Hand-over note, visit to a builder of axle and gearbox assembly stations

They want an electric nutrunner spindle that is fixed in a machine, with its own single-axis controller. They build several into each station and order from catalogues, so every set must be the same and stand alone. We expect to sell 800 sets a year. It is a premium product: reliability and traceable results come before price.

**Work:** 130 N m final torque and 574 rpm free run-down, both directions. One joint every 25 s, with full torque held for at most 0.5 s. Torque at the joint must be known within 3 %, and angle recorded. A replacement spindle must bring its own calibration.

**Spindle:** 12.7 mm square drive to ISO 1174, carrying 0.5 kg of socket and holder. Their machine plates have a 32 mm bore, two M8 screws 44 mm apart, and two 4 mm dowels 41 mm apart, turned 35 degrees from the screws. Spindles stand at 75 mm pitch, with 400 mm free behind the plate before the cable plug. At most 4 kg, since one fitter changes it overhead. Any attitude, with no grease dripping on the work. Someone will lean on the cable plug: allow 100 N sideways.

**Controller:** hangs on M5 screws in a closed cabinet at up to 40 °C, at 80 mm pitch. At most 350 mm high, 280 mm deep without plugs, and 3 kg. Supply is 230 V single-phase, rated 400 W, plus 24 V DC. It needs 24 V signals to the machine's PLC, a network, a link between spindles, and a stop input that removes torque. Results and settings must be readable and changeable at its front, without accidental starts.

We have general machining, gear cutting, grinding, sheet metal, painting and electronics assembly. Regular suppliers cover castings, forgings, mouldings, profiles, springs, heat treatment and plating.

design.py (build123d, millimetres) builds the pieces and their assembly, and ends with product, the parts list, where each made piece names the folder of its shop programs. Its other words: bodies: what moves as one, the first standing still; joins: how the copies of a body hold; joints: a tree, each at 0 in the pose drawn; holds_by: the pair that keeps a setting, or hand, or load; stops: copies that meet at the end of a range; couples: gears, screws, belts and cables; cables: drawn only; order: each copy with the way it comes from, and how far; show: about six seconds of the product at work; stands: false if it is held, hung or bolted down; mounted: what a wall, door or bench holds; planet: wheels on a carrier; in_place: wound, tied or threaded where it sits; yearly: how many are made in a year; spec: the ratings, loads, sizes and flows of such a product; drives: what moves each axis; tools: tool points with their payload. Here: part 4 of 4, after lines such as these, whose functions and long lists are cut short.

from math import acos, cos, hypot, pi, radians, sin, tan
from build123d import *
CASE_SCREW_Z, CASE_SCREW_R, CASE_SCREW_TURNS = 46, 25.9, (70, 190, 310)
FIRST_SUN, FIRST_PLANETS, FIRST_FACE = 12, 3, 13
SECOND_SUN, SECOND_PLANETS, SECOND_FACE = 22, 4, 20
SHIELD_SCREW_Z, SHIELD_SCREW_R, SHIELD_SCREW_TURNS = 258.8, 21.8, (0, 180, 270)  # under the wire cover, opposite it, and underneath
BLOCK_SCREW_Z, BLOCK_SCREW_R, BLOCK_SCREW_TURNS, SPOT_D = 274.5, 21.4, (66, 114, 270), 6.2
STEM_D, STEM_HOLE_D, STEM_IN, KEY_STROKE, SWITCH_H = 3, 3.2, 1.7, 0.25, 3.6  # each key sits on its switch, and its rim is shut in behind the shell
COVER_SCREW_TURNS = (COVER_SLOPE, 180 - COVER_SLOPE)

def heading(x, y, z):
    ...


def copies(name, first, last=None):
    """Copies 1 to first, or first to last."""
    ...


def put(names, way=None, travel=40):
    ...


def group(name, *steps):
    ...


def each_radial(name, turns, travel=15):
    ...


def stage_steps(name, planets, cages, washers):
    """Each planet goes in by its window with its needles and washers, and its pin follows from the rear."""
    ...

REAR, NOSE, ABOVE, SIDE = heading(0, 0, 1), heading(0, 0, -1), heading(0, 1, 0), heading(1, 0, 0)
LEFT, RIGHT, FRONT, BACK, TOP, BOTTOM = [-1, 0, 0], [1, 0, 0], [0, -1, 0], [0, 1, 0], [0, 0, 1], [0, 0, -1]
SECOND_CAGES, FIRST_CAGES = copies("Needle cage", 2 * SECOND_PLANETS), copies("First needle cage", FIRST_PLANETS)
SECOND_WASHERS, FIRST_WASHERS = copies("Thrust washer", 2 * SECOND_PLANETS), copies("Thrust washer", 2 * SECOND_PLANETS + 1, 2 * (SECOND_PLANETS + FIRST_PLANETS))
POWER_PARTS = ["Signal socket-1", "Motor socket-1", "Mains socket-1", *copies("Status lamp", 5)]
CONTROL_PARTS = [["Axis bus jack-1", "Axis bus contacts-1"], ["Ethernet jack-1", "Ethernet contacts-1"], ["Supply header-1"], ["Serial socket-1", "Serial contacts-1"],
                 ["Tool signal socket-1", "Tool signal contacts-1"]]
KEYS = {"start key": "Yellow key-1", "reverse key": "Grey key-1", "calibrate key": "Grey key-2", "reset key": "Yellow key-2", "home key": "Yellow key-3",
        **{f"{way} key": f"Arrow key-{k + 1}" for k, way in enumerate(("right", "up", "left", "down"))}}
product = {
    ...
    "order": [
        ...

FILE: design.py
        put("@gear case", REAR), *each_radial("Case screw", CASE_SCREW_TURNS), {**put("Lead seal-1"), "in_place": "poured"},
        put("Ring gear-1", REAR, 70), put("Front end washer-1", REAR, 70),
        group("second stage", *stage_steps("Second", SECOND_PLANETS, SECOND_CAGES, SECOND_WASHERS)), put("@second stage", REAR, 70), put("Thrust ring-1", REAR), put("Second sun-1", REAR, 60),
        group("first stage", *stage_steps("First", FIRST_PLANETS, FIRST_CAGES, FIRST_WASHERS)), put("@first stage", REAR), put("Rear end washer-1", REAR),
        group("rotor", put("Rotor shaft-1"), put("Balancing ring-1", REAR, 160), put("Motor rotor-1", REAR, 160), put("Balancing ring-2", REAR, 60)),
        group("stator", put("Motor case-1"), put(["Motor stator-1", "Motor windings-1"], REAR, 120)),
        group("rear shield", put("Rear shield-1"), put("Wave washer-1", NOSE)),
        group("motor plate", put("Motor plate-1"), put("Motor seal-1", NOSE)),
        group("motor", put("Front shield-1"), put(["Front bearing inner ring-1", "Front bearing outer ring-1"], NOSE), put("@rotor", REAR, 60), put("Rotor circlip-1", NOSE),
              put("@stator", REAR, 160), put(["Rear bearing inner ring-1", "Rear bearing outer ring-1"], REAR, 50), put("@motor plate", NOSE, 50),
              put(copies("Sealing washer", 3, 6), NOSE), put(copies("Tie screw", 4), NOSE, 50), put("@rear shield", REAR, 50), *each_radial("Shield screw", SHIELD_SCREW_TURNS),
              put(["Resolver rotor-1", "Resolver stator-1"], REAR), put("Rotor washer-1", REAR), put("Resolver nut-1", REAR), put(copies("Resolver washer", 3), REAR), put(copies("Resolver screw", 3), REAR)),
        put("@motor", REAR), put(copies("Motor screw", 4), REAR, 200),
        group("preamplifier", put("Raised cover-1"), put("Preamplifier board-1", heading(0, -1, 0)), put(copies("Preamplifier screw", 2), heading(0, -1, 0))),
        put("@preamplifier", ABOVE), *each_radial("Cover screw", COVER_SCREW_TURNS), put("Lead cover-1", SIDE), put("Lead cover screw-1", SIDE),
        put("Wire cover standoff-1", SIDE), put("Ribbon plug-1", SIDE), put("Wire cover-1", SIDE), put("Wire cover screw-1", SIDE),
        put("Rear block-1", REAR), *each_radial("Block screw", BLOCK_SCREW_TURNS), put(["Motor plug-1", "Signal plug-1"], REAR),
        group("lid", put("Rear lid-1"), put("Tool connector-1", REAR), put(copies("Connector screw", 4), REAR), put("Earth terminal-2", NOSE), put("Earth washer-2", NOSE), put("Earth screw-2", NOSE)),
        put("@lid", REAR), put(copies("Lid screw", 4), REAR),
        put("Chassis-1", TOP, 320), put(["Mounting tab-1", "Lower tab-1"], BACK), put(copies("Tab screw", 4), BACK),
        put("Earth terminal-1", LEFT, 80), put("Earth washer-1", LEFT, 80), put("Earth screw-1", LEFT, 80), put("Brake resistor-1", LEFT, 80), put(copies("Resistor screw", 2), LEFT, 80),
        put("Insulating sheet-1", LEFT, 80), put(copies("Short standoff", 9), LEFT, 80),
        group("power board", put("Power board-1"), put("Power module-1", RIGHT), put(POWER_PARTS, LEFT), put(["Run switch-1", "Run slider-1"], LEFT)),
        put("@power board", LEFT, 80), put(copies("Module screw", 2), LEFT, 80), put(copies("Power board screw", 3), LEFT, 80), put(copies("Long standoff", 6), LEFT, 80),
        group("control board", put("Control board-1"), *[put(parts, RIGHT) for parts in CONTROL_PARTS]),
        put("@control board", LEFT, 60), put(copies("Control board screw", 6), LEFT),
        group("side cover", put("Side cover-1"), put([*copies("Clinch nut", 2), "Display nut-1"], BACK, 5), put("Clinch nut-3", TOP, 5), put("Clinch nut-4", BOTTOM, 5)),
        put("@side cover", LEFT), put(copies("Side screw", 2), LEFT),
        put("End plate-1", BOTTOM), put(copies("End screw", 4), BOTTOM), put("End plate-2", TOP), put(copies("End screw", 5, 8), TOP),
        put("Front panel-1", FRONT), put(copies("Panel screw", 4), FRONT), put("Supply plug-1", FRONT),
        group("display board", put("Display board-1"), *[put([f"Key switch-{k}", f"Key plunger-{k}"], FRONT) for k in range(1, 10)], put(list(KEYS.values()), FRONT)),
        group("display", put("Display front-1"), put("Display filter-1", BACK), put("@display board", BACK), put("Display back-1", BACK), put(copies("Shell screw", 2), BACK)),
        put("@display", FRONT), put(copies("Display screw", 2), FRONT), put("Dust sheet-1", TOP),
    ],
    # a cycle: the start key, slow search for the bolt head, fast run-down, slow final tightening, a short release
    "show": [{"move": {"start key": KEY_STROKE}, "seconds": 0.2}, {"move": {"output": 90}, "seconds": 1.2, "steady": True}, {"move": {"output": 810}, "seconds": 2, "steady": True},
             {"move": {"output": 900}, "seconds": 1.8}, {"move": {"output": 880, "start key": 0}, "seconds": 0.8}],
    "stands": False, "mounted": ["Front case-1", "Mounting tab-1", "Lower tab-1"],
    "spec": {"grams": 3400 + 2400, "volts": 230, "watts": 400, "loads": [{"joint": "output", "newton_metres": 130}]},
}
